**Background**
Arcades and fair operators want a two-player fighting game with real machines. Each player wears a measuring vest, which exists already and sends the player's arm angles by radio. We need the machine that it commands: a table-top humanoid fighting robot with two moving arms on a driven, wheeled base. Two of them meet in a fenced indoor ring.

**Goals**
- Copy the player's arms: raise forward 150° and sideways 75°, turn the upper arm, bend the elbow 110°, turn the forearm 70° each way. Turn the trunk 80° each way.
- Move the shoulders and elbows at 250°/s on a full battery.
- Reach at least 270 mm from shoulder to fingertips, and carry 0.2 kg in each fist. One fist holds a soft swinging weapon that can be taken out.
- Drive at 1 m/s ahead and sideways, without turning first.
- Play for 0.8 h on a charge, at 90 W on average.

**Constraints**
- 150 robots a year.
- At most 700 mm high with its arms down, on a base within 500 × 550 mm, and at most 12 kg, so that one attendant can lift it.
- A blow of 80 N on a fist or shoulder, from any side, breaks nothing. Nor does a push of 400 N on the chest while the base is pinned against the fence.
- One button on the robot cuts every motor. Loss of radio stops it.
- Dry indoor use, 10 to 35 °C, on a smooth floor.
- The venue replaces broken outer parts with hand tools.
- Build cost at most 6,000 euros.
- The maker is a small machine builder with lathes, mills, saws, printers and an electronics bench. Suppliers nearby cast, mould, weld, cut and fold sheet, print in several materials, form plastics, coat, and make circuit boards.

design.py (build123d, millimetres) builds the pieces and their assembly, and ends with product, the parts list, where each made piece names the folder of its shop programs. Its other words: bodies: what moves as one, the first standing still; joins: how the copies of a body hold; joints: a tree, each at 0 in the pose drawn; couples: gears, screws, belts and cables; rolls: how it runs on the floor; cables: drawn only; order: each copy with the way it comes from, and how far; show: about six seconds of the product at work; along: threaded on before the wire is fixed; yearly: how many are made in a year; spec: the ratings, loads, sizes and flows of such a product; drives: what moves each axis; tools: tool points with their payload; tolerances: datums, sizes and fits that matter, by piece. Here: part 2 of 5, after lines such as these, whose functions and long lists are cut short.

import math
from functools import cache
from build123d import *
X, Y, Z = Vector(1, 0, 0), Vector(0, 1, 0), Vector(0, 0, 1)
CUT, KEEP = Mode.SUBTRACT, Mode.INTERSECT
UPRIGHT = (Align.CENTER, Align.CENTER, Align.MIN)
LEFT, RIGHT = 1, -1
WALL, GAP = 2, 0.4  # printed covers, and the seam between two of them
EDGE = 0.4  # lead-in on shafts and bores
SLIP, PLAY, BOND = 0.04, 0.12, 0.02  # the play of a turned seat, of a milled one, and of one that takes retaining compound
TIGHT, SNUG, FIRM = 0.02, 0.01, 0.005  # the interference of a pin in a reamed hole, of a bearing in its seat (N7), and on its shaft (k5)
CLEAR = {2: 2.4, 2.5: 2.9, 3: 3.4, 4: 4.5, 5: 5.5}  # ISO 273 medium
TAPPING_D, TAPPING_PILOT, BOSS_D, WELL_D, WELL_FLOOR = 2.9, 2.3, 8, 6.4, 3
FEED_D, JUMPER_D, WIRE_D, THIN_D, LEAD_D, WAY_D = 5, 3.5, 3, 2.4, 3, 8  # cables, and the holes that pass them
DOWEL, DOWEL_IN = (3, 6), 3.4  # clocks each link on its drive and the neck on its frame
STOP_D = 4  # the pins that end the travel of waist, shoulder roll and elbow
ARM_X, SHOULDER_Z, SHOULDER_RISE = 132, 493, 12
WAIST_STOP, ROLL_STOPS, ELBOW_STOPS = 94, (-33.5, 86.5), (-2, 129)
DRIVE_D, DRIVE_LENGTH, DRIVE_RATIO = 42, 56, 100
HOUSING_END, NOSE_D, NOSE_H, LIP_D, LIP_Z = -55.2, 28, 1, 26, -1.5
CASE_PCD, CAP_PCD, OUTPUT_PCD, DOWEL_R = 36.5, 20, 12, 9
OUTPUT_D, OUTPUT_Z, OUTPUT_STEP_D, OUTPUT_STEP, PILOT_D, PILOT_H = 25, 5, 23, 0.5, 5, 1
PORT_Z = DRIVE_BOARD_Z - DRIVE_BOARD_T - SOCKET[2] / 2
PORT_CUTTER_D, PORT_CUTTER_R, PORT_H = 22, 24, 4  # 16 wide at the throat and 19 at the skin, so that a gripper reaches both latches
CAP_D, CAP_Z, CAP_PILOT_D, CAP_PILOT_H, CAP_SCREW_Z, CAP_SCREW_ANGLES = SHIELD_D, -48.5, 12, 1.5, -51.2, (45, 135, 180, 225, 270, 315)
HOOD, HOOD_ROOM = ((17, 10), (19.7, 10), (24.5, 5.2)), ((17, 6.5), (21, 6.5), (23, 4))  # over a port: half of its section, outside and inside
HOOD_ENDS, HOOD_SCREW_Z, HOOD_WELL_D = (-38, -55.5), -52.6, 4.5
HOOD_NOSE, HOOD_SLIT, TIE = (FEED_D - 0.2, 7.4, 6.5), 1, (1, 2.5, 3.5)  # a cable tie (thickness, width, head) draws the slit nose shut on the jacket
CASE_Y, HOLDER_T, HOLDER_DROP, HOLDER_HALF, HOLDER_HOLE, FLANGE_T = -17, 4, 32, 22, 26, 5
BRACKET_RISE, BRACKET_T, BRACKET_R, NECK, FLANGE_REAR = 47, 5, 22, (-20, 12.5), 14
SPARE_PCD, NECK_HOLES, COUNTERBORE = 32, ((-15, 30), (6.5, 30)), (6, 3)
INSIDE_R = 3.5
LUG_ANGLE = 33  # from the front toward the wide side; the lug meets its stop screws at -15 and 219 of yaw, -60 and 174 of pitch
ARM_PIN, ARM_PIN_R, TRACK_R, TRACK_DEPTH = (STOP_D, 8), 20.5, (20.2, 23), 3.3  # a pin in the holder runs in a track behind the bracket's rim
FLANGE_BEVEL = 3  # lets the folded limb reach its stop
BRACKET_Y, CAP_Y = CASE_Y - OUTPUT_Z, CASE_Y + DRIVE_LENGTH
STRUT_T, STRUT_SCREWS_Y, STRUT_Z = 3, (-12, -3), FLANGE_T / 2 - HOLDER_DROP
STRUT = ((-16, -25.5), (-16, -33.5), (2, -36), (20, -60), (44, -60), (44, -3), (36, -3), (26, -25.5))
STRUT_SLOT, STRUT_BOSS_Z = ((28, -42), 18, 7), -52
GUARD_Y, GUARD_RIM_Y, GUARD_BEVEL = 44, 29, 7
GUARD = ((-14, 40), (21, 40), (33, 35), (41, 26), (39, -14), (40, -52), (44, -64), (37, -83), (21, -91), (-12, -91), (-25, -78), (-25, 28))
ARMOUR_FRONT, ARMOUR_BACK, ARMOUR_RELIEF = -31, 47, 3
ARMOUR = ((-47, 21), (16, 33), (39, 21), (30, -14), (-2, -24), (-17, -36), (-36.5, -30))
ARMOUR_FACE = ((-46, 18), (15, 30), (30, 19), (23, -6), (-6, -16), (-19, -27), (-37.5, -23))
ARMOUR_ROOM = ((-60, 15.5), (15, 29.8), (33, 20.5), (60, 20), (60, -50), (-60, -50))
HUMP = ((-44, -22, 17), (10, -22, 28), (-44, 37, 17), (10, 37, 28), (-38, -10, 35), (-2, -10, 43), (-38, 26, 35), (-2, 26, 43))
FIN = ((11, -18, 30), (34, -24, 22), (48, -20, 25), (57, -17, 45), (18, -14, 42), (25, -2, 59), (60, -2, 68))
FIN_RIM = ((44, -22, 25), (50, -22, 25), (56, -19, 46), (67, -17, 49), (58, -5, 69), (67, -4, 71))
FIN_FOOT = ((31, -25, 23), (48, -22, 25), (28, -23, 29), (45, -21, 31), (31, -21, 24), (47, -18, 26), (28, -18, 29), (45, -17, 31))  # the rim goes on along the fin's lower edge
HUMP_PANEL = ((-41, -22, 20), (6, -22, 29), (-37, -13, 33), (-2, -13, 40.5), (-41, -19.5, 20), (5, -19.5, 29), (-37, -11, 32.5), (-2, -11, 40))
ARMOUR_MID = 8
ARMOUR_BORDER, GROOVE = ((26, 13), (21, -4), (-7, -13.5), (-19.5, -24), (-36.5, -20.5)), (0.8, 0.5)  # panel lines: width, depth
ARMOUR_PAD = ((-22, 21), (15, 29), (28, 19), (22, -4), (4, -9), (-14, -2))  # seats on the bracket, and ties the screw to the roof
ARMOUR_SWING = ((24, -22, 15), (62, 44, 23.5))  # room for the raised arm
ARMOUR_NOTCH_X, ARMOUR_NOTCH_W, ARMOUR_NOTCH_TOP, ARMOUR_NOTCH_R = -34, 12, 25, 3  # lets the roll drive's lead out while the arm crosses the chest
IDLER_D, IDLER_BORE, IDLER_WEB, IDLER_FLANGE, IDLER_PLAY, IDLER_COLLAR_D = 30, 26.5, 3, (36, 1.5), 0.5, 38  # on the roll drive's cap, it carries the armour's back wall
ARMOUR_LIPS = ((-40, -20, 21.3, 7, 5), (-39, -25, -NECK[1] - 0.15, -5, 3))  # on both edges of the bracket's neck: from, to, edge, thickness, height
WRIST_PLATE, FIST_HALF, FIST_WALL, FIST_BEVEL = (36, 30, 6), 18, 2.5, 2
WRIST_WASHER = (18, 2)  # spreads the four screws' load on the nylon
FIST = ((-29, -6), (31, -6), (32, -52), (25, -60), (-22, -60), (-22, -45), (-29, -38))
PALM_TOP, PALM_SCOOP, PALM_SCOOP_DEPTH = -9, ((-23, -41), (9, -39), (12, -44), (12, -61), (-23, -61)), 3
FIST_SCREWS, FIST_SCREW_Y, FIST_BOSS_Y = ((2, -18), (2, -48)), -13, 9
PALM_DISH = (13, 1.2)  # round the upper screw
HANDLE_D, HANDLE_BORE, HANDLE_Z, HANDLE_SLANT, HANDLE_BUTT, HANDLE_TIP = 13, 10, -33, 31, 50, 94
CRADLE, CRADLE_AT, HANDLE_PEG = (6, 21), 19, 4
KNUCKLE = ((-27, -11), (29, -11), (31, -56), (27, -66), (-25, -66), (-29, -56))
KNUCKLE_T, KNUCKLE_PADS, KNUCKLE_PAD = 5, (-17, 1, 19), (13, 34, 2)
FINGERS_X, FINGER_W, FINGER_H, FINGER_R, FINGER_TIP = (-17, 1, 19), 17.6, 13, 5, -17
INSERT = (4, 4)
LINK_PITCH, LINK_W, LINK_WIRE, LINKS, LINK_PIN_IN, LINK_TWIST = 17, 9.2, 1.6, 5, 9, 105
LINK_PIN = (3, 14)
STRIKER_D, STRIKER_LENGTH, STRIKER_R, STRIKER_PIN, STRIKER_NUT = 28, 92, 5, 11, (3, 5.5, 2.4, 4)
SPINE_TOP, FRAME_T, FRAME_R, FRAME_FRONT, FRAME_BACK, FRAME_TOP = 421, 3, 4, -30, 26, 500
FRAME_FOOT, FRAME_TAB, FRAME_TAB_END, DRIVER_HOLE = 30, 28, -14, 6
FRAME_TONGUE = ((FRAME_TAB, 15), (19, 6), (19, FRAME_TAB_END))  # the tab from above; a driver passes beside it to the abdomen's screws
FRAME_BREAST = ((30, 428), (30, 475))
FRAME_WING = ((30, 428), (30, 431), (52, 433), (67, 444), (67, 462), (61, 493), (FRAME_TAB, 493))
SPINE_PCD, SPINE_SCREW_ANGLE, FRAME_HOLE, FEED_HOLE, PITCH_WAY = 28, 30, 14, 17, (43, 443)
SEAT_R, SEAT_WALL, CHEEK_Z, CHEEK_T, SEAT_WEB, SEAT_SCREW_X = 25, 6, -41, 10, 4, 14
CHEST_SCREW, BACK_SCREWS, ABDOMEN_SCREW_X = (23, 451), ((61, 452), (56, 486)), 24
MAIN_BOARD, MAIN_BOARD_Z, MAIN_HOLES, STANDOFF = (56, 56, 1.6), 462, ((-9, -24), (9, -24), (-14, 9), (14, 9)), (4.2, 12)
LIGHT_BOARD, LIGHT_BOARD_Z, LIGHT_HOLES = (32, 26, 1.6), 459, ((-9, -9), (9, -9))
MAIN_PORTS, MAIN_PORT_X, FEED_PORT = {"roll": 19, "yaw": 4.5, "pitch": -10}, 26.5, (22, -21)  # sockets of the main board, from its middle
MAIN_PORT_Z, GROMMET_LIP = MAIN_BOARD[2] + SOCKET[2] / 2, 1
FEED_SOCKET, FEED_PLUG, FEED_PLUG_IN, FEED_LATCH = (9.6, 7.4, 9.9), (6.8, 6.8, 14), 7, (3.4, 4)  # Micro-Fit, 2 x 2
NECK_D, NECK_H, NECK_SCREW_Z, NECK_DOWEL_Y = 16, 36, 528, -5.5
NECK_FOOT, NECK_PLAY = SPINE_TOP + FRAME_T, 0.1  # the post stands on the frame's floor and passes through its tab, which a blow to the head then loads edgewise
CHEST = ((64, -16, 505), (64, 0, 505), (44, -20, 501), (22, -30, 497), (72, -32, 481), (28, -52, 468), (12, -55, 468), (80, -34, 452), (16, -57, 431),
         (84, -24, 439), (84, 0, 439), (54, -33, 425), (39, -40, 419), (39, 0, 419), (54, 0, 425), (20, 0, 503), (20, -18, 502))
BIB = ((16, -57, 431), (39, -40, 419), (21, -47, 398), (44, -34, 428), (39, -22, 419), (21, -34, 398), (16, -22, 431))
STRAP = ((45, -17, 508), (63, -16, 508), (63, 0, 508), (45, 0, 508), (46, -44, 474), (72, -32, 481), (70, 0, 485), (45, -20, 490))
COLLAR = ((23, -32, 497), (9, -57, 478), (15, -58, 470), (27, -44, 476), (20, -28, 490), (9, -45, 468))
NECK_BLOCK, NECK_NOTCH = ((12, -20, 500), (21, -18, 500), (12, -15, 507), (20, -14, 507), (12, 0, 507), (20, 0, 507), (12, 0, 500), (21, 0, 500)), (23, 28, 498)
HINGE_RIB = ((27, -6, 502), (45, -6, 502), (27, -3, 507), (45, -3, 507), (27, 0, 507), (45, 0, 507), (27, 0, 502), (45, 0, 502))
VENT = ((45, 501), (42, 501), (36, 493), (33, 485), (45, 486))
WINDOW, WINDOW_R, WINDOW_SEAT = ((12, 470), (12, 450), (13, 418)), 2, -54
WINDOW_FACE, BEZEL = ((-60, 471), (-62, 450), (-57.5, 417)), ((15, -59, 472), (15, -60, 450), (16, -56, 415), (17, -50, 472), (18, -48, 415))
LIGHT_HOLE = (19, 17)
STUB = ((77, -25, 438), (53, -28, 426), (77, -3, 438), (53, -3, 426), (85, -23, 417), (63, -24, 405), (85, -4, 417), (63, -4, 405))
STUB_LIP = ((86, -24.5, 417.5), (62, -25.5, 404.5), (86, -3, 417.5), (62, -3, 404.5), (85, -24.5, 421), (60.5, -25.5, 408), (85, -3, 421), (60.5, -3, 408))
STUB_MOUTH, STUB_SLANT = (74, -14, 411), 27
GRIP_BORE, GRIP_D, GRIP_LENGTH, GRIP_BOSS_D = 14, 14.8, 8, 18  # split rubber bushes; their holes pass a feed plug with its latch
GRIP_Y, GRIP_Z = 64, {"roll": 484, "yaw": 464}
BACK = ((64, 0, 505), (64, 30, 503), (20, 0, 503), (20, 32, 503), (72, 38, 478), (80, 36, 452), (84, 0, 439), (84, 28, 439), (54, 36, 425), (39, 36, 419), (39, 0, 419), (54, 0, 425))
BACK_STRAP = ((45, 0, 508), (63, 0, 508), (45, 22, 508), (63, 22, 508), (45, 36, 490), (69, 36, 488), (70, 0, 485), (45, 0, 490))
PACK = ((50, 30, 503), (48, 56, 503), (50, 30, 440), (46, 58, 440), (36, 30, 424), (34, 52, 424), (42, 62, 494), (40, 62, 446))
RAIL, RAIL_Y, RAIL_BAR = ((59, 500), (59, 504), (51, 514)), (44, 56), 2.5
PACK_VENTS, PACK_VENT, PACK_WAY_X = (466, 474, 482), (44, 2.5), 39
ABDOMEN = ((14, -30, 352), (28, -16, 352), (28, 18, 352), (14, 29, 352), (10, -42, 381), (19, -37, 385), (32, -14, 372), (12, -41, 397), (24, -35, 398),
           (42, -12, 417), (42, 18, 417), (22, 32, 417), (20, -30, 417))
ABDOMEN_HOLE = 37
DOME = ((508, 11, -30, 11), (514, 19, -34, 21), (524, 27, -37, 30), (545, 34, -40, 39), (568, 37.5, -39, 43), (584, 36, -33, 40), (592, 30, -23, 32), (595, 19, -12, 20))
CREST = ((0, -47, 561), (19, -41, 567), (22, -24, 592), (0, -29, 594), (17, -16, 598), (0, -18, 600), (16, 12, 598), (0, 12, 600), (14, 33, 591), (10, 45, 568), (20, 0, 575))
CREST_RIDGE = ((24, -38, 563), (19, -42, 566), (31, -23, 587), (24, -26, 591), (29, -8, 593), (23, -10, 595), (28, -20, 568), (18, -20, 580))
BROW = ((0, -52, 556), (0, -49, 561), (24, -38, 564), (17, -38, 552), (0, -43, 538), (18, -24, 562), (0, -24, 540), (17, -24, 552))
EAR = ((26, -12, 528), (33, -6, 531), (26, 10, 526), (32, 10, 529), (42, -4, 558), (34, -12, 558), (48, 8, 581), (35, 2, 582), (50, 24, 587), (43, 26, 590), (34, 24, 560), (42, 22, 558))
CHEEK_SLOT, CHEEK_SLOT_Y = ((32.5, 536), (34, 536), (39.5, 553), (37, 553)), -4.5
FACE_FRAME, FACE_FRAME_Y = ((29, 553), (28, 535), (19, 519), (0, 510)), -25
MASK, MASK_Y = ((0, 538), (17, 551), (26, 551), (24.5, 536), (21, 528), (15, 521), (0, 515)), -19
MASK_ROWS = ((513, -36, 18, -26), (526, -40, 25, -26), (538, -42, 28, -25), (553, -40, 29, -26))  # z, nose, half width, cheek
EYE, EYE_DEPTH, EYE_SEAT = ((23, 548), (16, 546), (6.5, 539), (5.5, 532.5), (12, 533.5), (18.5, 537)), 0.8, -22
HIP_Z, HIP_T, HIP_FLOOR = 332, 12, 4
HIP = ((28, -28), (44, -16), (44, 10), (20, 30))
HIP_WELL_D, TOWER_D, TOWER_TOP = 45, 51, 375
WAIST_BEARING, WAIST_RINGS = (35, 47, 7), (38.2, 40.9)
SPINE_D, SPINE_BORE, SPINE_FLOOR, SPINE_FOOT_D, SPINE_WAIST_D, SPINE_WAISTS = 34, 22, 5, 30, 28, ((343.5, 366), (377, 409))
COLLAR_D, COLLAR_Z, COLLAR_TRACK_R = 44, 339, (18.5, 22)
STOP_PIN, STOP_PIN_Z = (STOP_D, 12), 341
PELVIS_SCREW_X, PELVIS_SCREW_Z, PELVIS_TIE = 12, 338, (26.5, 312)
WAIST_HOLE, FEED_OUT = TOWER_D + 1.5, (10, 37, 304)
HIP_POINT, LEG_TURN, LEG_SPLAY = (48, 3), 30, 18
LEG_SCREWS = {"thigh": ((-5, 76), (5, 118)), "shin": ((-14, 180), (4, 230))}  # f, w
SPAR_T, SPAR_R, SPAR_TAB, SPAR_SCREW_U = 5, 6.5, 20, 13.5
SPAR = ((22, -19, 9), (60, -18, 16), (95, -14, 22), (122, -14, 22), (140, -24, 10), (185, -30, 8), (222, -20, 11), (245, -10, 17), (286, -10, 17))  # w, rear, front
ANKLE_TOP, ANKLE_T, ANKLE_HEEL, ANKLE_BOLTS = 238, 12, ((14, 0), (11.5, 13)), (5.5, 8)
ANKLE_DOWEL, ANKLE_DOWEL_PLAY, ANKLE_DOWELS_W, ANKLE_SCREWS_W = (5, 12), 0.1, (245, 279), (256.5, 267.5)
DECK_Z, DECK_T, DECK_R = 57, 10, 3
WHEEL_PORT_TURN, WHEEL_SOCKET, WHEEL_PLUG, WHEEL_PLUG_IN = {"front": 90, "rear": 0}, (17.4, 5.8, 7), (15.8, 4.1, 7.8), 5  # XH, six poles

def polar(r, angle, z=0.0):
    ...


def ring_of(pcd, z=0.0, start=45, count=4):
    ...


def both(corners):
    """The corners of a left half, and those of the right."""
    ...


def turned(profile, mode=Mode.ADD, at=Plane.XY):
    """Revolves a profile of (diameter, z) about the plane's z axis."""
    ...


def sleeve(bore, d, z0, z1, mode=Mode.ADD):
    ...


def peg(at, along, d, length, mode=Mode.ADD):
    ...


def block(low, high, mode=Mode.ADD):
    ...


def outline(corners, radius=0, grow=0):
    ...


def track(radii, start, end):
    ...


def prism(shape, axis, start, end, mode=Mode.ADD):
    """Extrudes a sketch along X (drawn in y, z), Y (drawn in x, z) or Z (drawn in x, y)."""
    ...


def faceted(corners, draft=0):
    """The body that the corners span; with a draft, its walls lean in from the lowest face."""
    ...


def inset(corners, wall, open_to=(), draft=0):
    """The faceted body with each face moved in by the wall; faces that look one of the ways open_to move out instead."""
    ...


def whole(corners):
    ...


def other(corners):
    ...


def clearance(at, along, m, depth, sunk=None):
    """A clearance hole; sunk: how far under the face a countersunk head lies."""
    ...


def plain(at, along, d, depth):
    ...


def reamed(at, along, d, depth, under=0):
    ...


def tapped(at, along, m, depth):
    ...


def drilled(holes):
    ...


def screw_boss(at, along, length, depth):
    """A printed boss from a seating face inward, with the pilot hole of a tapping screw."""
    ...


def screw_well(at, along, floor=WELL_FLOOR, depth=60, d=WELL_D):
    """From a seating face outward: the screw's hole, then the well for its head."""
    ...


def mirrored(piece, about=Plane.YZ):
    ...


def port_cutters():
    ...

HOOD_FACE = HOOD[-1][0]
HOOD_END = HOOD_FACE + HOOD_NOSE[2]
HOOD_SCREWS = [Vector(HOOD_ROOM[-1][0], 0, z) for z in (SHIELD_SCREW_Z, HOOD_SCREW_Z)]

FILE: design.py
def make_cable_hood():
    """Shuts a port over its plug, and grips the jacket of a cable that moves; it is threaded on before the plug is crimped."""
    with BuildPart() as hood:
        prism(outline([*HOOD, *((x, -y) for x, y in HOOD[::-1])]), "Z", HOOD_ENDS[1], HOOD_ENDS[0])
        peg((HOOD_FACE, 0, PORT_Z), X, *HOOD_NOSE[1:])
        peg(Z * HOOD_ENDS[1], Z, DRIVE_D, DRIVE_LENGTH, CUT)
        prism(outline([*HOOD_ROOM, *((x, -y) for x, y in HOOD_ROOM[::-1])]), "Z", PORT_Z - PORT_H / 2, PORT_Z + PORT_H / 2, CUT)
        peg(Z * PORT_Z, X, HOOD_NOSE[0], HOOD_END, CUT)
        block((HOOD_FACE + 0.5, -DRIVE_D, PORT_Z - HOOD_SLIT / 2), (HOOD_END, DRIVE_D, PORT_Z + HOOD_SLIT / 2), CUT)
        for at, end in zip(HOOD_SCREWS, HOOD_ENDS):
            peg(at, -X, CLEAR[2], DRIVE_D / 2, CUT)
            peg(at, X, HOOD_WELL_D, HOOD_END - at.X, CUT)
            block(at - Y * HOOD_WELL_D / 2, (HOOD_FACE, HOOD_WELL_D / 2, end), CUT)
    return hood.part


def make_cable_tie():
    thickness, width, head = TIE
    with BuildPart() as tie:
        sleeve(HOOD_NOSE[1], HOOD_NOSE[1] + 2 * thickness, -width, 0)
        block((HOOD_NOSE[1] / 2 + thickness / 2, -head / 2, -width), (HOOD_NOSE[1] / 2 + head, head / 2, 0))
    return tie.part


def make_port_blank():
    with BuildPart() as blank:
        sleeve(CAP_D + 0.4, DRIVE_D - 0.2, PORT_Z - PORT_H / 2 - 0.1, PORT_Z + PORT_H / 2 + 0.1)
        with Locations(port_cutters()[0]):
            Cylinder(PORT_CUTTER_D / 2, 2 * PORT_H, mode=KEEP)
    return blank.part


def make_feed_socket():
    with BuildPart() as shell:
        Box(*FEED_SOCKET, align=UPRIGHT)
        with Locations(Z * (FEED_SOCKET[2] - FEED_PLUG_IN)):
            Box(FEED_PLUG[0] - 2 * TIGHT, *FEED_PLUG[1:], align=UPRIGHT, mode=CUT)
    return shell.part


def make_feed_plug():
    with BuildPart() as plug:
        with Locations(Z * (FEED_SOCKET[2] - FEED_PLUG_IN)):
            Box(*FEED_PLUG, align=UPRIGHT)
        block((-FEED_LATCH[0] / 2, 0, FEED_SOCKET[2]), (FEED_LATCH[0] / 2, FEED_PLUG[1] / 2 + FEED_LATCH[1], FEED_SOCKET[2] - FEED_PLUG_IN + FEED_PLUG[2]))
    return plug.part


def make_wheel_socket():
    with BuildPart() as shell:
        Box(*WHEEL_SOCKET, align=UPRIGHT)
        with Locations(Z * (WHEEL_SOCKET[2] - WHEEL_PLUG_IN)):
            Box(WHEEL_PLUG[0] - 2 * TIGHT, *WHEEL_PLUG[1:], align=UPRIGHT, mode=CUT)
    return shell.part


def make_wheel_plug():
    with BuildPart() as plug:
        with Locations(Z * (WHEEL_SOCKET[2] - WHEEL_PLUG_IN)):
            Box(*WHEEL_PLUG, align=UPRIGHT)
    return plug.part


# ---- Arms

def crosswise(pcd, y, start=45):
    return [Vector(at.X, y, at.Y) for at in ring_of(pcd, 0, start)]


def bracket_outline(hand):
    with BuildSketch() as plate:
        Circle(BRACKET_R)
        add(outline([(hand * x, z) for x, z in ((-BRACKET_R, 0), (NECK[1], 0), (NECK[1], BRACKET_RISE), (NECK[0], BRACKET_RISE))]))
        fillet(plate.vertices().sort_by_distance((hand * NECK[1], BRACKET_R, 0))[0], INSIDE_R + 2)
    return plate.sketch


def bracket_holes(hand):
    front = BRACKET_Y - BRACKET_T
    return [*(tapped(at, Y, 3, BRACKET_T + 1) for at in [*crosswise(SPARE_PCD, front, 0), *((hand * x, front, z) for x, z in NECK_HOLES)]),
            *(clearance(at, Y, 3, BRACKET_T + 0.5) for at in crosswise(OUTPUT_PCD, front))]


DOWEL_OUT = DOWEL[1] - DOWEL_IN
BRACKET_DOWEL = Vector(0, BRACKET_Y, DOWEL_R)


def lug_spot(hand):
    return polar(CASE_PCD / 2, -90 - hand * LUG_ANGLE, BRACKET_RISE)


def bracket_flange_holes(hand):
    return [*(clearance(at, -Z, 3, FLANGE_T + 0.5) for at in ring_of(OUTPUT_PCD, BRACKET_RISE)), reamed(Z * BRACKET_RISE, -Z, PILOT_D, FLANGE_T + 1),
            reamed((0, -DOWEL_R, BRACKET_RISE), -Z, DOWEL[0], FLANGE_T + 1, -SLIP), tapped(lug_spot(hand), -Z, 4, FLANGE_T + 1.5)]


SHOULDER_BENDS = tuple(90 + SHOULDER_RISE - stop for stop in ROLL_STOPS)  # from straight, as the elbow counts


def bracket_track(hand, bends):
    """In x and z: the holder's pin lies opposite the neck while the joint is straight, and moves toward the narrow side."""
    return TRACK_R, *(hand * bend - 90 for bend in bends)


def flange_bevel(hand):
    return [(hand * (NECK[1] - FLANGE_BEVEL), BRACKET_RISE - FLANGE_T), (hand * NECK[1], BRACKET_RISE - FLANGE_T + FLANGE_BEVEL)]


def angle_bracket(hand, bends):
    front = BRACKET_Y - BRACKET_T
    with BuildPart() as bracket:
        prism(bracket_outline(hand), "Y", front, FLANGE_REAR)
        block((-2 * BRACKET_R, BRACKET_Y, -2 * BRACKET_R), (2 * BRACKET_R, FLANGE_REAR, BRACKET_RISE - FLANGE_T), CUT)
        for at in crosswise(OUTPUT_PCD, front):
            peg(at, Y, *COUNTERBORE, CUT)
        peg(Y * BRACKET_Y, -Y, PILOT_D, PILOT_H + 0.2, CUT)
        peg(BRACKET_DOWEL, -Y, DOWEL[0] + SLIP, DOWEL_OUT + 0.4, CUT)
        prism(track(*bracket_track(hand, bends)), "Y", BRACKET_Y - TRACK_DEPTH, BRACKET_Y, CUT)
        prism(outline([*flange_bevel(hand), (hand * NECK[1], BRACKET_RISE - FLANGE_T)]), "Y", BRACKET_Y, FLANGE_REAR, CUT)
        drilled(bracket_holes(hand) + bracket_flange_holes(hand))
    return bracket.part


def make_angle_bracket_a():
    return angle_bracket(LEFT, ELBOW_STOPS)


def make_angle_bracket_b():
    return angle_bracket(RIGHT, ELBOW_STOPS)


def make_shoulder_bracket_left():
    return angle_bracket(RIGHT, SHOULDER_BENDS)


def make_shoulder_bracket_right():
    return angle_bracket(LEFT, SHOULDER_BENDS)


def holder_outline():
    with BuildSketch() as plate:
        Circle(HOLDER_HALF)
        add(outline(both([(HOLDER_HALF, 0), (HOLDER_HALF, -HOLDER_DROP)])))
    return plate.sketch


HOLDER_FRONT = CASE_Y - HOLDER_T
HOLDER_FACE_HOLES = [*(clearance(at, Y, 2.5, HOLDER_T + 0.5, 0.1) for at in crosswise(CASE_PCD, HOLDER_FRONT)), reamed((0, HOLDER_FRONT, -ARM_PIN_R), Y, STOP_D, HOLDER_T + 1, TIGHT)]
HOLDER_FLANGE_HOLES = [*(clearance(at, Z, 3, FLANGE_T + 0.5) for at in ring_of(CAP_PCD, -HOLDER_DROP, 0, 8)), reamed(Z * -HOLDER_DROP, Z, CAP_PILOT_D, FLANGE_T + 1),
                       *(tapped((way * HOLDER_HALF, y, STRUT_Z), X * -way, 3, 6) for way in (1, -1) for y in STRUT_SCREWS_Y)]


def make_drive_holder():
    with BuildPart() as holder:
        prism(holder_outline(), "Y", HOLDER_FRONT, DRIVE_D / 2)
        block((-DRIVE_D, CASE_Y, FLANGE_T - HOLDER_DROP), (DRIVE_D, DRIVE_D, DRIVE_D), CUT)
        peg(Y * CASE_Y, -Y, HOLDER_HOLE, HOLDER_T, CUT)
        peg(Y * CASE_Y, -Y, NOSE_D + PLAY, NOSE_H + 0.2, CUT)
        drilled(HOLDER_FACE_HOLES + HOLDER_FLANGE_HOLES)
    return holder.part


@cache
def make_guard_strut_left():
    with BuildPart() as strut:
        prism(outline(STRUT, 2), "X", -STRUT_T / 2, STRUT_T / 2)
        with BuildSketch(Plane.YZ):
            with Locations(STRUT_SLOT[0]):
                SlotOverall(*STRUT_SLOT[1:], rotation=90)
        extrude(amount=STRUT_T, both=True, mode=CUT)
        drilled(clearance((STRUT_T / 2, y, STRUT_Z), -X, 3, STRUT_T, 0) for y in STRUT_SCREWS_Y)
        screw_boss((0, GUARD_Y, STRUT_BOSS_Z), -Y, 10, 8.5)
    return strut.part


def make_guard_strut_right():
    return mirrored(make_guard_strut_left())


@cache
def make_elbow_guard_left():
    with BuildPart() as guard:
        for grow, y, mode in ((0, GUARD_Y + WALL, Mode.ADD), (-WALL, GUARD_Y, CUT)):
            rows = ((GUARD_RIM_Y + min(grow, 0), grow), (y - GUARD_BEVEL, grow), (y, grow - GUARD_BEVEL / 2))
            loft([Pos(Y * at) * (Plane.XZ * outline(GUARD, 0, by)) for at, by in rows], ruled=True, mode=mode)
        for at in crosswise(CAP_PCD, CAP_Y):
            peg(at, Y, BOSS_D + 1, GUARD_Y + WALL - CAP_Y)
            screw_well(at, Y, FLANGE_T)
        peg(Y * CAP_Y, Y, CAP_PILOT_D + GAP, CAP_PILOT_H + GAP, CUT)
        peg((HOLDER_HALF + STRUT_T / 2, GUARD_Y, STRUT_BOSS_Z), Y, CLEAR[3], WALL, CUT)
    return guard.part


def make_elbow_guard_right():
    return mirrored(make_elbow_guard_left())


def fore_and_aft(corners):
    return (*corners, *((x, 2 * ARMOUR_MID - y, z) for x, y, z in corners))


ARMOUR_SKIN_Y = ARMOUR_BACK + ARMOUR_RELIEF - 1
ARMOUR_SCREW = Vector(SPARE_PCD / 2, BRACKET_Y - BRACKET_T, 0).rotate(Axis.Y, -SHOULDER_RISE)


@cache
def make_shoulder_armour_left():
    along = Plane.XY.rotated((0, -SHOULDER_RISE, 0))
    with BuildPart() as armour:
        prism(outline(ARMOUR), "Y", ARMOUR_FRONT + 1, ARMOUR_BACK - 1)
        for y, way in ((ARMOUR_FRONT + 1, -1), (ARMOUR_BACK - 1, 1)):
            loft([Pos(Y * y) * (Plane.XZ * outline(ARMOUR)), Pos(Y * (y + way * ARMOUR_RELIEF)) * (Plane.XZ * outline(ARMOUR_FACE))], ruled=True)
        add([faceted(HUMP), faceted(fore_and_aft(FIN)), faceted(fore_and_aft(FIN_RIM)), faceted(FIN_FOOT), faceted(HUMP_PANEL)])
        front, back = ARMOUR_SCREW.Y, ARMOUR_BACK - 1 - WALL
        prism(outline(ARMOUR_ROOM), "Y", front, back, CUT)
        prism(outline(ARMOUR_FACE, 0, -WALL), "Y", ARMOUR_FRONT - ARMOUR_RELIEF + 1 + WALL, ARMOUR_BACK + ARMOUR_RELIEF - 1 - WALL, CUT)
        prism(outline(ARMOUR_PAD), "Y", ARMOUR_FRONT - ARMOUR_RELIEF + 1 + WALL / 2, front)
        peg(Y * back, Y, IDLER_COLLAR_D, ARMOUR_SKIN_Y - back)
        peg(Y * back, Y, IDLER_D + IDLER_PLAY, ARMOUR_SKIN_Y - back, CUT)
        add(inset(HUMP, WALL, ((0.2, 0, -0.98),)), mode=CUT)
        with BuildPart(mode=CUT):
            add(inset(fore_and_aft(FIN), WALL))
            block(ARMOUR_SWING[0], Vector(ARMOUR_SWING[1]) + Z * WALL, CUT)
        block(*ARMOUR_SWING, CUT)
        notch = [(CROSS_PORT_Y + y, z) for y, z in both([(ARMOUR_NOTCH_W / 2, 0), (ARMOUR_NOTCH_W / 2, ARMOUR_NOTCH_TOP)])]
        prism(outline(notch, ARMOUR_NOTCH_R), "X", ARMOUR_ROOM[0][0], ARMOUR_NOTCH_X, CUT)
        peg((32, ARMOUR_MID, 18), Z, WAY_D, 12, CUT)  # lets the powder out of the fin
        for start, end, edge, thickness, height in ARMOUR_LIPS:
            with Locations(along * Pos((start + end) / 2, front + (height - 4) / 2, edge + thickness / 2)):
                Box(end - start, height + 4, abs(thickness))
        face = ARMOUR_FRONT + 1 - ARMOUR_RELIEF
        prism(outline([*ARMOUR_BORDER, *((x - GROOVE[0] / 2, z + GROOVE[0]) for x, z in ARMOUR_BORDER[::-1])]), "Y", face - 1, face + GROOVE[1], CUT)
        screw_well(ARMOUR_SCREW, -Y, d=6)
    return armour.part


def make_shoulder_armour_right():
    return mirrored(make_shoulder_armour_left())


IDLER_H = ARMOUR_SKIN_Y - CAP_Y + IDLER_PLAY
IDLER_OUTSIDE = [(IDLER_D - 2 * EDGE, 0), (IDLER_D, EDGE), (IDLER_D, IDLER_H), (IDLER_FLANGE[0], IDLER_H), (IDLER_FLANGE[0], IDLER_H + IDLER_FLANGE[1])]
IDLER_INSIDE = [(IDLER_BORE, IDLER_H + IDLER_FLANGE[1]), (IDLER_BORE, IDLER_WEB), (CAP_PILOT_D, IDLER_WEB), (CAP_PILOT_D, 0)]
IDLER_SCREWS = ring_of(CAP_PCD, IDLER_WEB, count=2)
IDLER_HOLES = [clearance(at, -Z, 3, IDLER_WEB + 0.5) for at in IDLER_SCREWS]


def make_armour_idler():
    with BuildPart() as idler:
        turned(IDLER_OUTSIDE + IDLER_INSIDE)
        drilled(IDLER_HOLES)
    return idler.part


HANDLE_WAY = Vector(math.cos(math.radians(HANDLE_SLANT)), 0, -math.sin(math.radians(HANDLE_SLANT)))
HANDLE_AT = Vector(FIST_SCREWS[0][0], 0, HANDLE_Z)


def fist_shell():
    rows = ((-FIST_HALF, -FIST_BEVEL), (FIST_BEVEL - FIST_HALF, 0), (FIST_HALF - FIST_BEVEL, 0), (FIST_HALF, -FIST_BEVEL))
    loft([Pos(Y * y) * (Plane.XZ * outline(FIST, 0, by)) for y, by in rows], ruled=True)
    prism(outline([(x, min(z, PALM_TOP - GAP)) for x, z in FIST], 0, -FIST_WALL), "Y", FIST_WALL + PALM_SCOOP_DEPTH - FIST_HALF, FIST_HALF - FIST_WALL, CUT)
    with Locations(*(Plane(HANDLE_AT + HANDLE_WAY * way * CRADLE_AT + Y, x_dir=HANDLE_WAY, z_dir=Y) for way in (1, -1))):
        Box(*CRADLE, 2 * FIST_HALF - FIST_WALL - PALM_SCOOP_DEPTH)


def handle_seat():
    peg(HANDLE_AT - HANDLE_WAY * HANDLE_BUTT, HANDLE_WAY, HANDLE_D, 2 * HANDLE_BUTT, CUT)


@cache
def make_fist_left():
    with BuildPart() as fist:
        fist_shell()
        block((-DRIVE_D, -DRIVE_D, PALM_TOP), (DRIVE_D, 0, -2 * DRIVE_D), CUT)
        prism(outline(both([(WRIST_PLATE[0] / 2, WRIST_PLATE[1] / 2), (WRIST_PLATE[0] / 2, -WRIST_PLATE[1] / 2)]), 5), "Z", -WRIST_PLATE[2], 0)
        for x, z in FIST_SCREWS:
            peg((x, FIST_BOSS_Y, z), Y, BOSS_D, FIST_HALF - FIST_BOSS_Y)
            peg((x, 0, z), Y, CLEAR[3], FIST_HALF, CUT)
        handle_seat()
        with Locations(Plane(HANDLE_AT, x_dir=HANDLE_WAY, z_dir=-Y)):
            Box(2 * HANDLE_BUTT, HANDLE_D + GAP, FIST_HALF, align=UPRIGHT, mode=CUT)
        peg(HANDLE_AT + HANDLE_WAY * CRADLE_AT + Y * (HANDLE_D / 2 + 1), -Y, HANDLE_PEG - GAP, HANDLE_PEG)
        peg(Z * (WRIST_WASHER[1] - WRIST_PLATE[2]), -Z, WRIST_WASHER[0] + 0.6, 2 * DRIVE_D, CUT)
        peg((0, 0, 0), -Z, PILOT_D + 0.3, PILOT_H + 0.5, CUT)
        peg(Y * DOWEL_R, -Z, DOWEL[0] + 0.1, WRIST_PLATE[2], CUT)
        with Locations(*ring_of(OUTPUT_PCD)):
            Cylinder(CLEAR[3] / 2, 3 * WRIST_PLATE[2], mode=CUT)
    return fist.part


def make_fist_right():
    return mirrored(make_fist_left())


WRIST_WASHER_HOLES = [clearance(at, Z, 3, WRIST_WASHER[1] + 0.5) for at in ring_of(OUTPUT_PCD)]


def make_wrist_washer():
    with BuildPart() as washer:
        Cylinder(WRIST_WASHER[0] / 2, WRIST_WASHER[1], align=UPRIGHT)
        drilled(WRIST_WASHER_HOLES)
    return washer.part


@cache
def make_palm_left():
    with BuildPart() as palm:
        fist_shell()
        block((-DRIVE_D, -DRIVE_D, PALM_TOP - GAP), (DRIVE_D, -GAP, -2 * DRIVE_D), KEEP)  # the gap lets the screws clamp a handle
        prism(outline(PALM_SCOOP), "Y", -FIST_HALF, PALM_SCOOP_DEPTH - FIST_HALF, CUT)
        for x, z in FIST_SCREWS:
            peg((x, FIST_SCREW_Y - 1, z), Y, BOSS_D + 3, -FIST_SCREW_Y)
            screw_well((x, 0, z), -Y, -FIST_SCREW_Y, d=BOSS_D)
        turned([(0, 0), (PALM_DISH[0], 0), (BOSS_D, PALM_DISH[1]), (0, PALM_DISH[1])], CUT, Plane((FIST_SCREWS[0][0], -FIST_HALF, FIST_SCREWS[0][1]), z_dir=Y))
        handle_seat()
    return palm.part


def make_palm_right():
    return mirrored(make_palm_left())


@cache
def make_knuckle_plate_left():
    back, top = FIST_HALF + KNUCKLE_T, FIST[3][1] - GAP
    with BuildPart() as plate:
        loft([Pos(Y * y) * (Plane.XZ * outline(KNUCKLE, 0, by)) for y, by in ((FIST_HALF, 0), (back - FIST_BEVEL, 0), (back, -FIST_BEVEL))], ruled=True)
        for x in FINGERS_X:
            with BuildPart() as finger:
                block((x - FINGER_W / 2, FINGER_TIP, top - FINGER_H), (x + FINGER_W / 2, back + 1, top))
                fillet(finger.edges(), FINGER_R)
            block((x - FINGER_W / 4, FINGER_TIP + 12, top), (x + FINGER_W / 4, FINGER_TIP + 13, top - FINGER_H / 8), CUT)
        with Locations(*((x, back, HANDLE_Z) for x in KNUCKLE_PADS)):
            Box(KNUCKLE_PAD[0], 2 * KNUCKLE_PAD[2], KNUCKLE_PAD[1] + 4)
        for x, z in FIST_SCREWS:
            peg((x, FIST_HALF, z), Y, INSERT[0], INSERT[1] + 1, CUT)
    return plate.part


def make_knuckle_plate_right():
    return mirrored(make_knuckle_plate_left())


HANDLE_HOLES = [reamed((0, -HANDLE_D / 2, HANDLE_TIP - LINK_PIN_IN), Y, LINK_PIN[0], HANDLE_D + 1, TIGHT), plain((0, HANDLE_D / 2, CRADLE_AT), -Y, HANDLE_PEG, 3)]
CORE_HOLES = [clearance((0, -HANDLE_D / 2, -STRIKER_PIN), Y, 3, HANDLE_D + 1)]


def make_flail_handle():
    with BuildPart() as handle:
        sleeve(HANDLE_BORE, HANDLE_D, -HANDLE_BUTT, HANDLE_TIP)
        drilled(HANDLE_HOLES)
    return handle.part


def make_chain_link():
    with BuildPart() as link:
        with BuildSketch(Plane.XZ) as loop:
            SlotOverall(LINK_PITCH + LINK_WIRE, LINK_W - LINK_WIRE, rotation=90, mode=Mode.ADD)
        path = loop.sketch.face().outer_wire()
        link.pending_faces.clear()
        link.pending_face_planes.clear()
        with BuildSketch(Plane(path @ 0, z_dir=path % 0)):
            Circle(LINK_WIRE / 2)
        sweep(path=path)
    return link.part


def make_striker_core():
    with BuildPart() as core:
        sleeve(HANDLE_BORE, HANDLE_D, 2 - STRIKER_LENGTH, 0)
        drilled(CORE_HOLES)
    return core.part


def make_striker_foam():
    with BuildPart() as foam:
        Cylinder(STRIKER_D / 2, STRIKER_LENGTH, align=(Align.CENTER, Align.CENTER, Align.MAX))
        fillet(foam.edges().filter_by(GeomType.CIRCLE), STRIKER_R)
        Hole(HANDLE_D / 2)
        peg((0, STRIKER_D / 2, -STRIKER_PIN), -Y, WELL_D, STRIKER_D, CUT)
    return foam.part


# ---- Torso

def pitch_plane(side):
    """The front face of a shoulder's pitch drive, in the torso; y points backward."""
    out = Vector(side * math.cos(math.radians(SHOULDER_RISE)), 0, math.sin(math.radians(SHOULDER_RISE)))
    return Plane(Vector(side * ARM_X, 0, SHOULDER_Z) - out * (BRACKET_RISE + OUTPUT_Z), x_dir=Y.cross(out), z_dir=out)


SEAT_END = -DRIVE_LENGTH - SEAT_WALL
SEAT_SCREWS = [Vector(way * SEAT_SCREW_X, FRAME_BACK, z) for way in (1, -1) for z in (SEAT_END + SEAT_WALL / 2, CHEEK_Z + CHEEK_T / 2)]

SEAT_TIE = Vector(0, FRAME_FRONT + FRAME_T, SEAT_END + SEAT_WALL / 2)  # closes the frame to a box
SEAT_HOLES = [*(tapped(at, -Y, 3, 6) for at in SEAT_SCREWS), tapped(SEAT_TIE, Y, 3, 6)]
SEAT_END_HOLES = [clearance(at, Z, 3, SEAT_WALL + 0.5) for at in ring_of(CAP_PCD, SEAT_END)]


def seat_outline():
    with BuildSketch() as shape:
        Circle(SEAT_R)
        add(outline(both([(SEAT_SCREW_X - 5, SEAT_TIE.Y), tuple(polar(SEAT_R, -45))[:2], (SEAT_R, 0), (SEAT_SCREW_X + 6, FRAME_BACK)])))
    return shape.sketch


def make_shoulder_seat():
    with BuildPart() as seat:
        prism(seat_outline(), "Z", SEAT_END, CHEEK_Z + CHEEK_T)
        block((-DRIVE_D, -DRIVE_D, -DRIVE_LENGTH), (DRIVE_D, FRAME_BACK - SEAT_WEB, CHEEK_Z), CUT)
        peg(Z * CHEEK_Z, Z, DRIVE_D + PLAY, CHEEK_T, CUT)
        peg(Z * SEAT_END, Z, CAP_PILOT_D + 1, SEAT_WALL, CUT)
        drilled(SEAT_HOLES + SEAT_END_HOLES)
    return seat.part


SPINE_SCREWS = [polar(SPINE_PCD / 2, angle, SPINE_TOP) for angle in (SPINE_SCREW_ANGLE, -SPINE_SCREW_ANGLE, 180 + SPINE_SCREW_ANGLE, 180 - SPINE_SCREW_ANGLE)]
FRAME_REAR = FRAME_BACK + FRAME_T
FRAME_HOLES = [*(clearance(at, Z, 3, FRAME_T + 0.5) for at in [*SPINE_SCREWS, *((way * ABDOMEN_SCREW_X, 0, SPINE_TOP) for way in (1, -1))]),
               clearance(Z * SPINE_TOP, Z, 5, FRAME_T + 0.5), reamed(Z * FRAME_TOP, -Z, NECK_D, FRAME_T + 1, -NECK_PLAY),
               *(plain((at.X, at.Y, FRAME_TOP), -Z, DRIVER_HOLE, FRAME_T + 0.5) for at in SPINE_SCREWS),  # they pass the turntable's screws and their driver
               *(clearance(pitch_plane(side).from_local_coords(at) + Y * FRAME_T, -Y, 3, FRAME_T + 0.5) for side in (LEFT, RIGHT) for at in SEAT_SCREWS),
               *(clearance(pitch_plane(side).from_local_coords(SEAT_TIE) - Y * FRAME_T, Y, 3, FRAME_T + 0.5) for side in (LEFT, RIGHT)),
               *(plain((x, FRAME_REAR, z), -Y, FRAME_HOLE, FRAME_T + 0.5) for x, z in both([PITCH_WAY])), reamed((0, NECK_DOWEL_Y, SPINE_TOP), Z, DOWEL[0], FRAME_T + 1, -SLIP),
               *(tapped((x, FRAME_REAR, z), -Y, 3, FRAME_T + 1) for x, z in both(BACK_SCREWS)),
               *(tapped((x, FRAME_FRONT, z), Y, 3, FRAME_T + 1) for x, z in both([CHEST_SCREW])),
               plain((0, FRAME_REAR, MAIN_BOARD_Z), -Y, WAY_D, FRAME_T + 0.5), plain((0, FRAME_FRONT, MAIN_BOARD_Z), Y, WAY_D, FRAME_T + 0.5),
               *(plain((x, FRAME_REAR, MAIN_BOARD_Z + z), -Y, FEED_HOLE, FRAME_T + 0.5) for x, z in both([FEED_PORT])),
               *(plain((x, FRAME_REAR, MAIN_BOARD_Z + z), -Y, STANDOFF[0], FRAME_T + 0.5) for x, z in MAIN_HOLES),
               *(plain((x, FRAME_FRONT, LIGHT_BOARD_Z + z), Y, STANDOFF[0], FRAME_T + 0.5) for x, z in LIGHT_HOLES)]


def make_torso_frame():
    half = FRAME_T / 2
    line = [(FRAME_FRONT + half, FRAME_BREAST[-1][1]), (FRAME_FRONT + half, SPINE_TOP + half), (FRAME_BACK + half, SPINE_TOP + half), (FRAME_BACK + half, FRAME_TOP - half), (FRAME_TAB_END, FRAME_TOP - half)]
    with BuildPart() as frame:
        with BuildSketch(Plane.YZ):
            with BuildLine():
                FilletPolyline(*line, radius=FRAME_R + half)
                offset(amount=half, kind=Kind.INTERSECTION)
            make_face()
        extrude(amount=ARM_X, both=True)
        with BuildPart(mode=KEEP):
            prism(outline(both([(FRAME_FOOT, SPINE_TOP), *FRAME_BREAST])), "Y", FRAME_FRONT, FRAME_TAB_END)
            prism(outline(both([(FRAME_FOOT, SPINE_TOP), *FRAME_WING, (FRAME_TAB, FRAME_TOP)])), "Y", FRAME_TAB_END, FRAME_REAR)
        for hand in (tuple, other):
            prism(outline(hand([*FRAME_TONGUE, (FRAME_TAB, FRAME_TAB_END)])), "Z", FRAME_TOP - FRAME_T, FRAME_TOP, CUT)
        drilled(FRAME_HOLES)
    return frame.part


NECK_LENGTH = FRAME_TOP + NECK_H - NECK_FOOT
NECK_PROFILE = [(NECK_D - 2 * EDGE, 0), (NECK_D, EDGE), (NECK_D, NECK_LENGTH - 1), (NECK_D - 2, NECK_LENGTH)]
NECK_HOLES_DRILLED = [tapped((0, NECK_D / 2, NECK_SCREW_Z - NECK_FOOT), -Y, 3, 8), tapped((0, 0, 0), Z, 5, 11), reamed(Y * NECK_DOWEL_Y, Z, DOWEL[0], DOWEL_IN + 1, TIGHT)]


def make_neck_post():
    with BuildPart() as post:
        turned([(0, 0), *NECK_PROFILE, (0, NECK_LENGTH)])
        drilled(NECK_HOLES_DRILLED)
    return post.part


def make_abdomen():
    corners = whole(ABDOMEN)
    with BuildPart() as abdomen:
        add(faceted(corners))
        add(inset(corners, WALL), mode=CUT)
        for way in (1, -1):
            screw_boss((way * ABDOMEN_SCREW_X, 0, SPINE_TOP), -Z, 12, 9)
        peg(Z * HIP_Z, Z, ABDOMEN_HOLE, SPINE_TOP - HIP_Z, CUT)
        peg(Z * HIP_Z, Z, WAIST_HOLE, TOWER_TOP - HIP_Z, CUT)
    return abdomen.part


def torso_openings():
    for side in (LEFT, RIGHT):
        plane = pitch_plane(side)
        peg(plane.origin, -plane.z_dir, DRIVE_D + 2, -CHEEK_Z - CHEEK_T, CUT)
    peg(Z * (FRAME_TOP - 4), Z, NECK_D + 1, NECK_H, CUT)
    add(inset(whole(ABDOMEN), -GAP), mode=CUT)
    block((-FRAME_FOOT - 2, FRAME_FRONT - 1, SPINE_TOP - 6), (FRAME_FOOT + 2, FRAME_REAR + 1, SPINE_TOP + 6), CUT)


def window_outline(grow=0):
    return outline(both(WINDOW[::2]), WINDOW_R, grow)


def stub_way(side):
    return Vector(side * math.sin(math.radians(STUB_SLANT)), 0, -math.cos(math.radians(STUB_SLANT)))


def make_grommet():
    with BuildPart() as grommet:
        sleeve(THIN_D, WAY_D, 0, FRAME_T)
        sleeve(THIN_D, WAY_D + 2, FRAME_T, FRAME_T + 1)
        turned([(THIN_D, 0), (WAY_D + GROMMET_LIP, 0), (WAY_D - 1, -1.5), (THIN_D, -1.5)])
    return grommet.part


def make_chest():
    with BuildPart() as chest:
        add([faceted(whole(part)) for part in (CHEST, BIB, COLLAR, BEZEL)])
        add([faceted(hand(part)) for part in (STRAP, STUB, STUB_LIP, NECK_BLOCK, HINGE_RIB) for hand in (tuple, other)])
        add(inset(whole(CHEST), WALL, ((0, 1, 0),)), mode=CUT)
        block((-NECK_NOTCH[0] / 2, -NECK_NOTCH[1], NECK_NOTCH[2]), (NECK_NOTCH[0] / 2, 0, FRAME_TOP + NECK_H), CUT)
        for side, hand in ((LEFT, tuple), (RIGHT, other)):
            prism(outline(hand(VENT)), "Y", -DRIVE_D, -14, CUT)
            peg((side * CHEST_SCREW[0], FRAME_FRONT, CHEST_SCREW[1]), -Y, BOSS_D + 1, 22)
            screw_well((side * CHEST_SCREW[0], FRAME_FRONT, CHEST_SCREW[1]), -Y, d=6)
            with Locations(Plane(Vector(side * STUB_MOUTH[0], *STUB_MOUTH[1:]) + stub_way(side), x_dir=Y, z_dir=-stub_way(side))):
                Cylinder(GRIP_BORE / 2, 30, align=UPRIGHT, mode=CUT)
                Box(-STUB_MOUTH[1], FEED_D + 0.5, 30, align=(Align.MIN, Align.CENTER, Align.MIN), mode=CUT)  # the plugged feed slips in from behind
        block((-LIGHT_HOLE[0] + 4, WINDOW_SEAT, WINDOW[2][1]), (LIGHT_HOLE[0] - 4, WINDOW_SEAT + WALL, WINDOW[0][1] + 2))
        prism(window_outline(GAP), "Y", -2 * DRIVE_D, WINDOW_SEAT, CUT)
        with Locations((0, WINDOW_SEAT, LIGHT_BOARD_Z + 1)):
            Box(LIGHT_HOLE[0], 12, LIGHT_HOLE[1], mode=CUT)
        torso_openings()
    return chest.part


def make_chest_window():
    with BuildPart() as window:
        prism(window_outline(), "Y", -2 * DRIVE_D, WINDOW_SEAT)
        prism(outline([*WINDOW_FACE, (WINDOW_SEAT, WINDOW_FACE[-1][1]), (WINDOW_SEAT, WINDOW_FACE[0][1])]), "X", -DRIVE_D, DRIVE_D, KEEP)
    return window.part


BACK_GRIPS = [Vector(side * PACK_WAY_X, GRIP_Y, z) for side in (LEFT, RIGHT) for z in GRIP_Z.values()]


def make_back_cover():
    with BuildPart() as cover:
        add([faceted(whole(BACK)), faceted(whole(PACK)), faceted(BACK_STRAP), faceted(other(BACK_STRAP))])
        prism(outline(both(RAIL)), "Y", *RAIL_Y)
        prism(outline(both([(x - RAIL_BAR, min(z, RAIL[-1][1] - RAIL_BAR)) for x, z in RAIL[1:]])), "Y", RAIL_Y[0], RAIL_Y[1] - WALL, CUT)
        add([inset(whole(BACK), WALL, ((0, -1, 0),)), inset(whole(PACK), WALL, ((0, -1, 0),))], mode=CUT)
        block((-ARM_X, 0, HIP_Z), (ARM_X, GAP, FRAME_TOP + NECK_H), CUT)
        block((-FRAME_TAB - 1, 0, FRAME_TOP - 5), (FRAME_TAB + 1, FRAME_REAR, FRAME_TOP + GAP), CUT)
        for x, z in both(BACK_SCREWS):
            peg((x, FRAME_REAR, z), Y, BOSS_D + 1, 6)
            screw_well((x, FRAME_REAR, z), Y)
        with BuildSketch(Plane.XZ.offset(-PACK[-1][1])):
            with Locations(*((0, z) for z in PACK_VENTS)):
                SlotOverall(*PACK_VENT)
        extrude(amount=2 * WALL, mode=CUT)
        for d, length, mode in ((GRIP_BOSS_D, GRIP_LENGTH, Mode.ADD), (GRIP_BORE, GRIP_LENGTH + WALL, CUT)):
            for at in BACK_GRIPS:
                peg(at, -Y, d, length, mode)
        torso_openings()
    return cover.part


# ---- Head

def dome(wall=0):
    sections = []
    for k, (z, half, front, rear) in enumerate(DOME):
        end = wall * ((k == 0) - (k >= len(DOME) - 2))
        with BuildSketch(Plane.XY.offset(z + end)) as section:
            with Locations((0, (front + rear) / 2)):
                Ellipse(half - 1.2 * wall, (rear - front) / 2 - 1.2 * wall)
        sections.append(section.sketch)
    with BuildPart() as body:
        loft(sections)
    return body.part


def make_helmet():
    with BuildPart() as helmet:
        add(dome())
        prism(outline(both(FACE_FRAME)), "Y", -2 * DRIVE_D, FACE_FRAME_Y, CUT)
        add([faceted(whole(CREST)), faceted(whole(BROW)), *(faceted(hand(part)) for part in (CREST_RIDGE, EAR) for hand in (tuple, other))])
        with BuildPart(mode=CUT):
            add(dome(WALL))
            block((-DRIVE_D, -2 * DRIVE_D, FRAME_TOP), (DRIVE_D, MASK_Y + WALL, FACE_FRAME[0][1] + 3), CUT)
            peg(Z * FRAME_TOP, Z, NECK_D + 6, NECK_H + 3, CUT)
            peg(Z * NECK_SCREW_Z, Y, BOSS_D + 2, DRIVE_D, CUT)
        prism(outline(both(MASK), 0, GAP), "Y", -2 * DRIVE_D, MASK_Y, CUT)
        for hand in (tuple, other):
            prism(outline(hand(CHEEK_SLOT)), "Y", EAR[0][1] + WALL, CHEEK_SLOT_Y, CUT)
        peg(Z * FRAME_TOP, Z, NECK_D + 0.4, NECK_H, CUT)
        screw_well((0, NECK_D / 2, NECK_SCREW_Z), Y, FLANGE_T)
        with Locations(*((x, MASK_Y, NECK_SCREW_Z + 14) for x in (-12, 12))):
            Cylinder(WAY_D / 2, 4 * WALL, rotation=(90, 0, 0), mode=CUT)  # lets the powder out
    return helmet.part


@cache
def face_form(sunk=0):
    sections = []
    for z, nose, half, cheek in MASK_ROWS:
        with BuildSketch(Plane.XY.offset(z)) as section:
            with BuildLine():
                for way in (1, -1):
                    SagittaArc((0, nose + sunk), (way * half, cheek + sunk), -way * half / 12)
                Polyline((half, cheek + sunk), (half, MASK_Y + 1), (-half, MASK_Y + 1), (-half, cheek + sunk))
            make_face()
        sections.append(section.sketch)
    with BuildPart() as form:
        loft(sections)
    return form.part


def make_face_mask():
    with BuildPart() as mask:
        prism(outline(both(MASK)), "Y", -2 * DRIVE_D, MASK_Y)
        add(face_form(), mode=KEEP)
        prism(outline([*((nose + 1.5 * GROOVE[1], z) for z, nose, _, _ in MASK_ROWS), (-2 * DRIVE_D, MASK_ROWS[-1][0]), (-2 * DRIVE_D, MASK_ROWS[0][0])]), "X", -GROOVE[0] / 2, GROOVE[0] / 2, CUT)
        for hand in (tuple, other):
            prism(outline(hand(EYE), 0, 0.3), "Y", -2 * DRIVE_D, EYE_SEAT, CUT)
    return mask.part


@cache
def make_eye_lens_left():
    with BuildPart() as lens:
        prism(outline(EYE), "Y", -2 * DRIVE_D, EYE_SEAT)
        add(face_form(EYE_DEPTH), mode=KEEP)
    return lens.part


def make_eye_lens_right():
    return mirrored(make_eye_lens_left())


# ---- Waist and legs

def leg_ways(side):
    """Level and outward, forward, square to the spar, and down the spar."""
    out, forward = polar(1, LEG_TURN), polar(1, LEG_TURN - 90)
    lean = math.radians(LEG_SPLAY)
    return [Vector(side * way.X, way.Y, way.Z) for way in (out, forward, out * math.cos(lean) + Z * math.sin(lean), out * math.sin(lean) - Z * math.cos(lean))]


def on_leg(u, f, w, side=LEFT):
    _, forward, square, down = leg_ways(side)
    return Vector(side * HIP_POINT[0], HIP_POINT[1], HIP_Z) + square * u + forward * f + down * w


LEG_PLANE = Plane(on_leg(0, 0, 0), x_dir=leg_ways(LEFT)[2], z_dir=leg_ways(LEFT)[3])
LEAN_COS, LEAN_SIN = math.cos(math.radians(LEG_SPLAY)), math.sin(math.radians(LEG_SPLAY))
SPAR_TOP, SPAR_END = SPAR_T / 2 / LEAN_COS, SPAR[-1][0]
ANKLE_F, ANKLE_WIDTH, ANKLE_W = (SPAR[-1][1] + SPAR[-1][2]) / 2, SPAR[-1][2] - SPAR[-1][1], (HIP_Z - DECK_Z + LEAN_SIN * SPAR_T / 2) / LEAN_COS


def spar_screws(side):
    """On the middle plane of the hip tab."""
    _, rear, front = SPAR[0]
    return [on_leg(0, f, SPAR_TOP, side) - leg_ways(side)[0] * SPAR_SCREW_U for f in (rear + 5.5, front - 5.5)]


def spar_holes(side):
    square = leg_ways(side)[2]
    return [*(clearance(at + Z * SPAR_T / 2, -Z, 4, SPAR_T + 0.5) for at in spar_screws(side)),
            *(clearance(on_leg(SPAR_T / 2, f, w, side), -square, 3, SPAR_T + 0.5) for spots in LEG_SCREWS.values() for f, w in spots),
            *(clearance(on_leg(SPAR_T / 2, ANKLE_F, w, side), -square, 4, SPAR_T + 0.5) for w in ANKLE_SCREWS_W),
            *(reamed(on_leg(SPAR_T / 2, ANKLE_F, w, side), -square, ANKLE_DOWEL[0], SPAR_T + 1, -ANKLE_DOWEL_PLAY) for w in ANKLE_DOWELS_W)]


def ankle_plane(side):
    """Where the spar's outer face would meet the deck; x points outward, y up."""
    out = leg_ways(side)[0]
    return Plane(on_leg(SPAR_T / 2, ANKLE_F, ANKLE_W, side), x_dir=out, z_dir=out.cross(Z))


def on_ankle(w, u=0):
    return Vector(-LEAN_SIN, LEAN_COS) * (ANKLE_W - w) + Vector(LEAN_COS, LEAN_SIN) * u


ANKLE_SQUARE = on_ankle(ANKLE_W, 1)
ANKLE_BOLT_SPOTS = [Vector(ANKLE_BOLTS[0], 0, way * ANKLE_BOLTS[1]) for way in (1, -1)]
ANKLE_HOLES = [*(tapped(on_ankle(w), ANKLE_SQUARE, 4, 8) for w in ANKLE_SCREWS_W), *(reamed(on_ankle(w), ANKLE_SQUARE, ANKLE_DOWEL[0], 8.5, TIGHT) for w in ANKLE_DOWELS_W),
               *(tapped(at, Y, 5, 11.5) for at in ANKLE_BOLT_SPOTS)]


def ankle_outline(grow=0):
    return outline([(0, 0), *ANKLE_HEEL, *(tuple(on_ankle(ANKLE_TOP, u))[:2] for u in (ANKLE_T, 0))], 0, grow)


def make_ankle_block():
    with BuildPart() as ankle:
        prism(ankle_outline(), "Z", -ANKLE_WIDTH / 2, ANKLE_WIDTH / 2)
        drilled(ANKLE_HOLES)
    return ankle.part


@cache
def make_leg_spar_left():
    out, forward, _, down = leg_ways(LEFT)
    across = Plane(on_leg(0, 0, 0), x_dir=out, z_dir=forward)
    top, foot = (across.to_local_coords(on_leg(0, 0, w)) for w in (SPAR_TOP, SPAR_END + SPAR_T))
    rows = [(-DRIVE_D, *SPAR[0][1:]), *SPAR]
    with BuildPart() as spar:
        with BuildSketch(across):
            with BuildLine():
                FilletPolyline(top - X * SPAR_TAB, top, foot, radius=SPAR_R + SPAR_T / 2)
                offset(amount=SPAR_T / 2, kind=Kind.INTERSECTION)
            make_face()
        extrude(amount=DRIVE_D, both=True)
        split(bisect_by=Plane(on_leg(0, 0, SPAR_TOP) - out * SPAR_TAB, z_dir=-out), keep=Keep.BOTTOM)
        edge = LEG_PLANE * (Plane.YZ * outline([*((front, w) for w, _, front in rows), *((rear, w) for w, rear, _ in rows[::-1])]))
        extrude(edge, DRIVE_D, both=True, mode=KEEP)
        drilled(spar_holes(LEFT))
    return spar.part


def make_leg_spar_right():
    return mirrored(make_leg_spar_left())


HIP_TOP = HIP_Z + HIP_T
WAIST_SEAT, WAIST_JOURNAL, WAIST_BEARING_Z = WAIST_BEARING[1] - SNUG, WAIST_BEARING[0] - BOND, TOWER_TOP - WAIST_BEARING[2]
STOP_PIN_AT = Vector(0, HIP[-1][1], STOP_PIN_Z)
HIP_UNDER_HOLES = [*(clearance(at, Z, 2.5, HIP_FLOOR + 0.5) for at in ring_of(CASE_PCD, HIP_Z)),
                   *(tapped(at + Z * SPAR_T / 2, Z, 4, HIP_T + 1.5) for side in (LEFT, RIGHT) for at in spar_screws(side))]
HIP_REAR_HOLES = [*(tapped((way * PELVIS_SCREW_X, HIP[-1][1], PELVIS_SCREW_Z), -Y, 3, 6) for way in (1, -1)), reamed(STOP_PIN_AT, -Y, STOP_D, HIP[-1][1] - HIP_WELL_D / 2 + 1.5, TIGHT)]


def hip_outline():
    return outline(both(HIP), 4)


def make_hip_block():
    with BuildPart() as hip:
        prism(hip_outline(), "Z", HIP_Z, HIP_TOP)
        peg(Z * HIP_TOP, Z, TOWER_D, TOWER_TOP - HIP_TOP)
        turned([(0, HIP_Z), (NOSE_D + PLAY, HIP_Z), (NOSE_D + PLAY, HIP_Z + HIP_FLOOR), (HIP_WELL_D, HIP_Z + HIP_FLOOR), (HIP_WELL_D, WAIST_BEARING_Z),
                (WAIST_SEAT, WAIST_BEARING_Z), (WAIST_SEAT, TOWER_TOP - EDGE), (WAIST_SEAT + 2 * EDGE, TOWER_TOP), (0, TOWER_TOP)], CUT)
        drilled(HIP_UNDER_HOLES + HIP_REAR_HOLES)
    return hip.part


SPINE_FOOT = HIP_Z + OUTPUT_Z
COLLAR_TOP, JOURNAL_TOP = SPINE_WAISTS[0][0], SPINE_WAISTS[1][0]
SPINE_LOWER = [(SPINE_FOOT_D - 2 * EDGE, SPINE_FOOT), (SPINE_FOOT_D, SPINE_FOOT + EDGE), (SPINE_FOOT_D, COLLAR_Z), (COLLAR_D, COLLAR_Z)]
SPINE_UPPER = [(COLLAR_D, COLLAR_TOP), (WAIST_JOURNAL, COLLAR_TOP), (WAIST_JOURNAL, JOURNAL_TOP - 1), (SPINE_D, JOURNAL_TOP), (SPINE_D, SPINE_TOP - EDGE), (SPINE_D - 2 * EDGE, SPINE_TOP)]
SPINE_HOLES = [*(tapped(at, -Z, 3, 8) for at in SPINE_SCREWS), *(clearance(at, Z, 3, SPINE_FLOOR + 0.5) for at in ring_of(OUTPUT_PCD, SPINE_FOOT)),
               reamed(Z * SPINE_FOOT, Z, PILOT_D, SPINE_FLOOR + 1), reamed((0, DOWEL_R, SPINE_FOOT), Z, DOWEL[0], SPINE_FLOOR + 1, -SLIP)]
COLLAR_TRACK = (COLLAR_TRACK_R, 90 - WAIST_STOP, 90 + WAIST_STOP)


def make_turntable():
    with BuildPart() as table:
        turned([(0, SPINE_FOOT), *SPINE_LOWER, *SPINE_UPPER, (SPINE_BORE, SPINE_TOP), (SPINE_BORE, SPINE_FOOT + SPINE_FLOOR), (0, SPINE_FOOT + SPINE_FLOOR)])
        for ends in SPINE_WAISTS:
            sleeve(SPINE_WAIST_D, COLLAR_D, *ends, CUT)
        prism(track(*COLLAR_TRACK), "Z", COLLAR_Z, COLLAR_TOP, CUT)
        drilled(SPINE_HOLES)
    return table.part
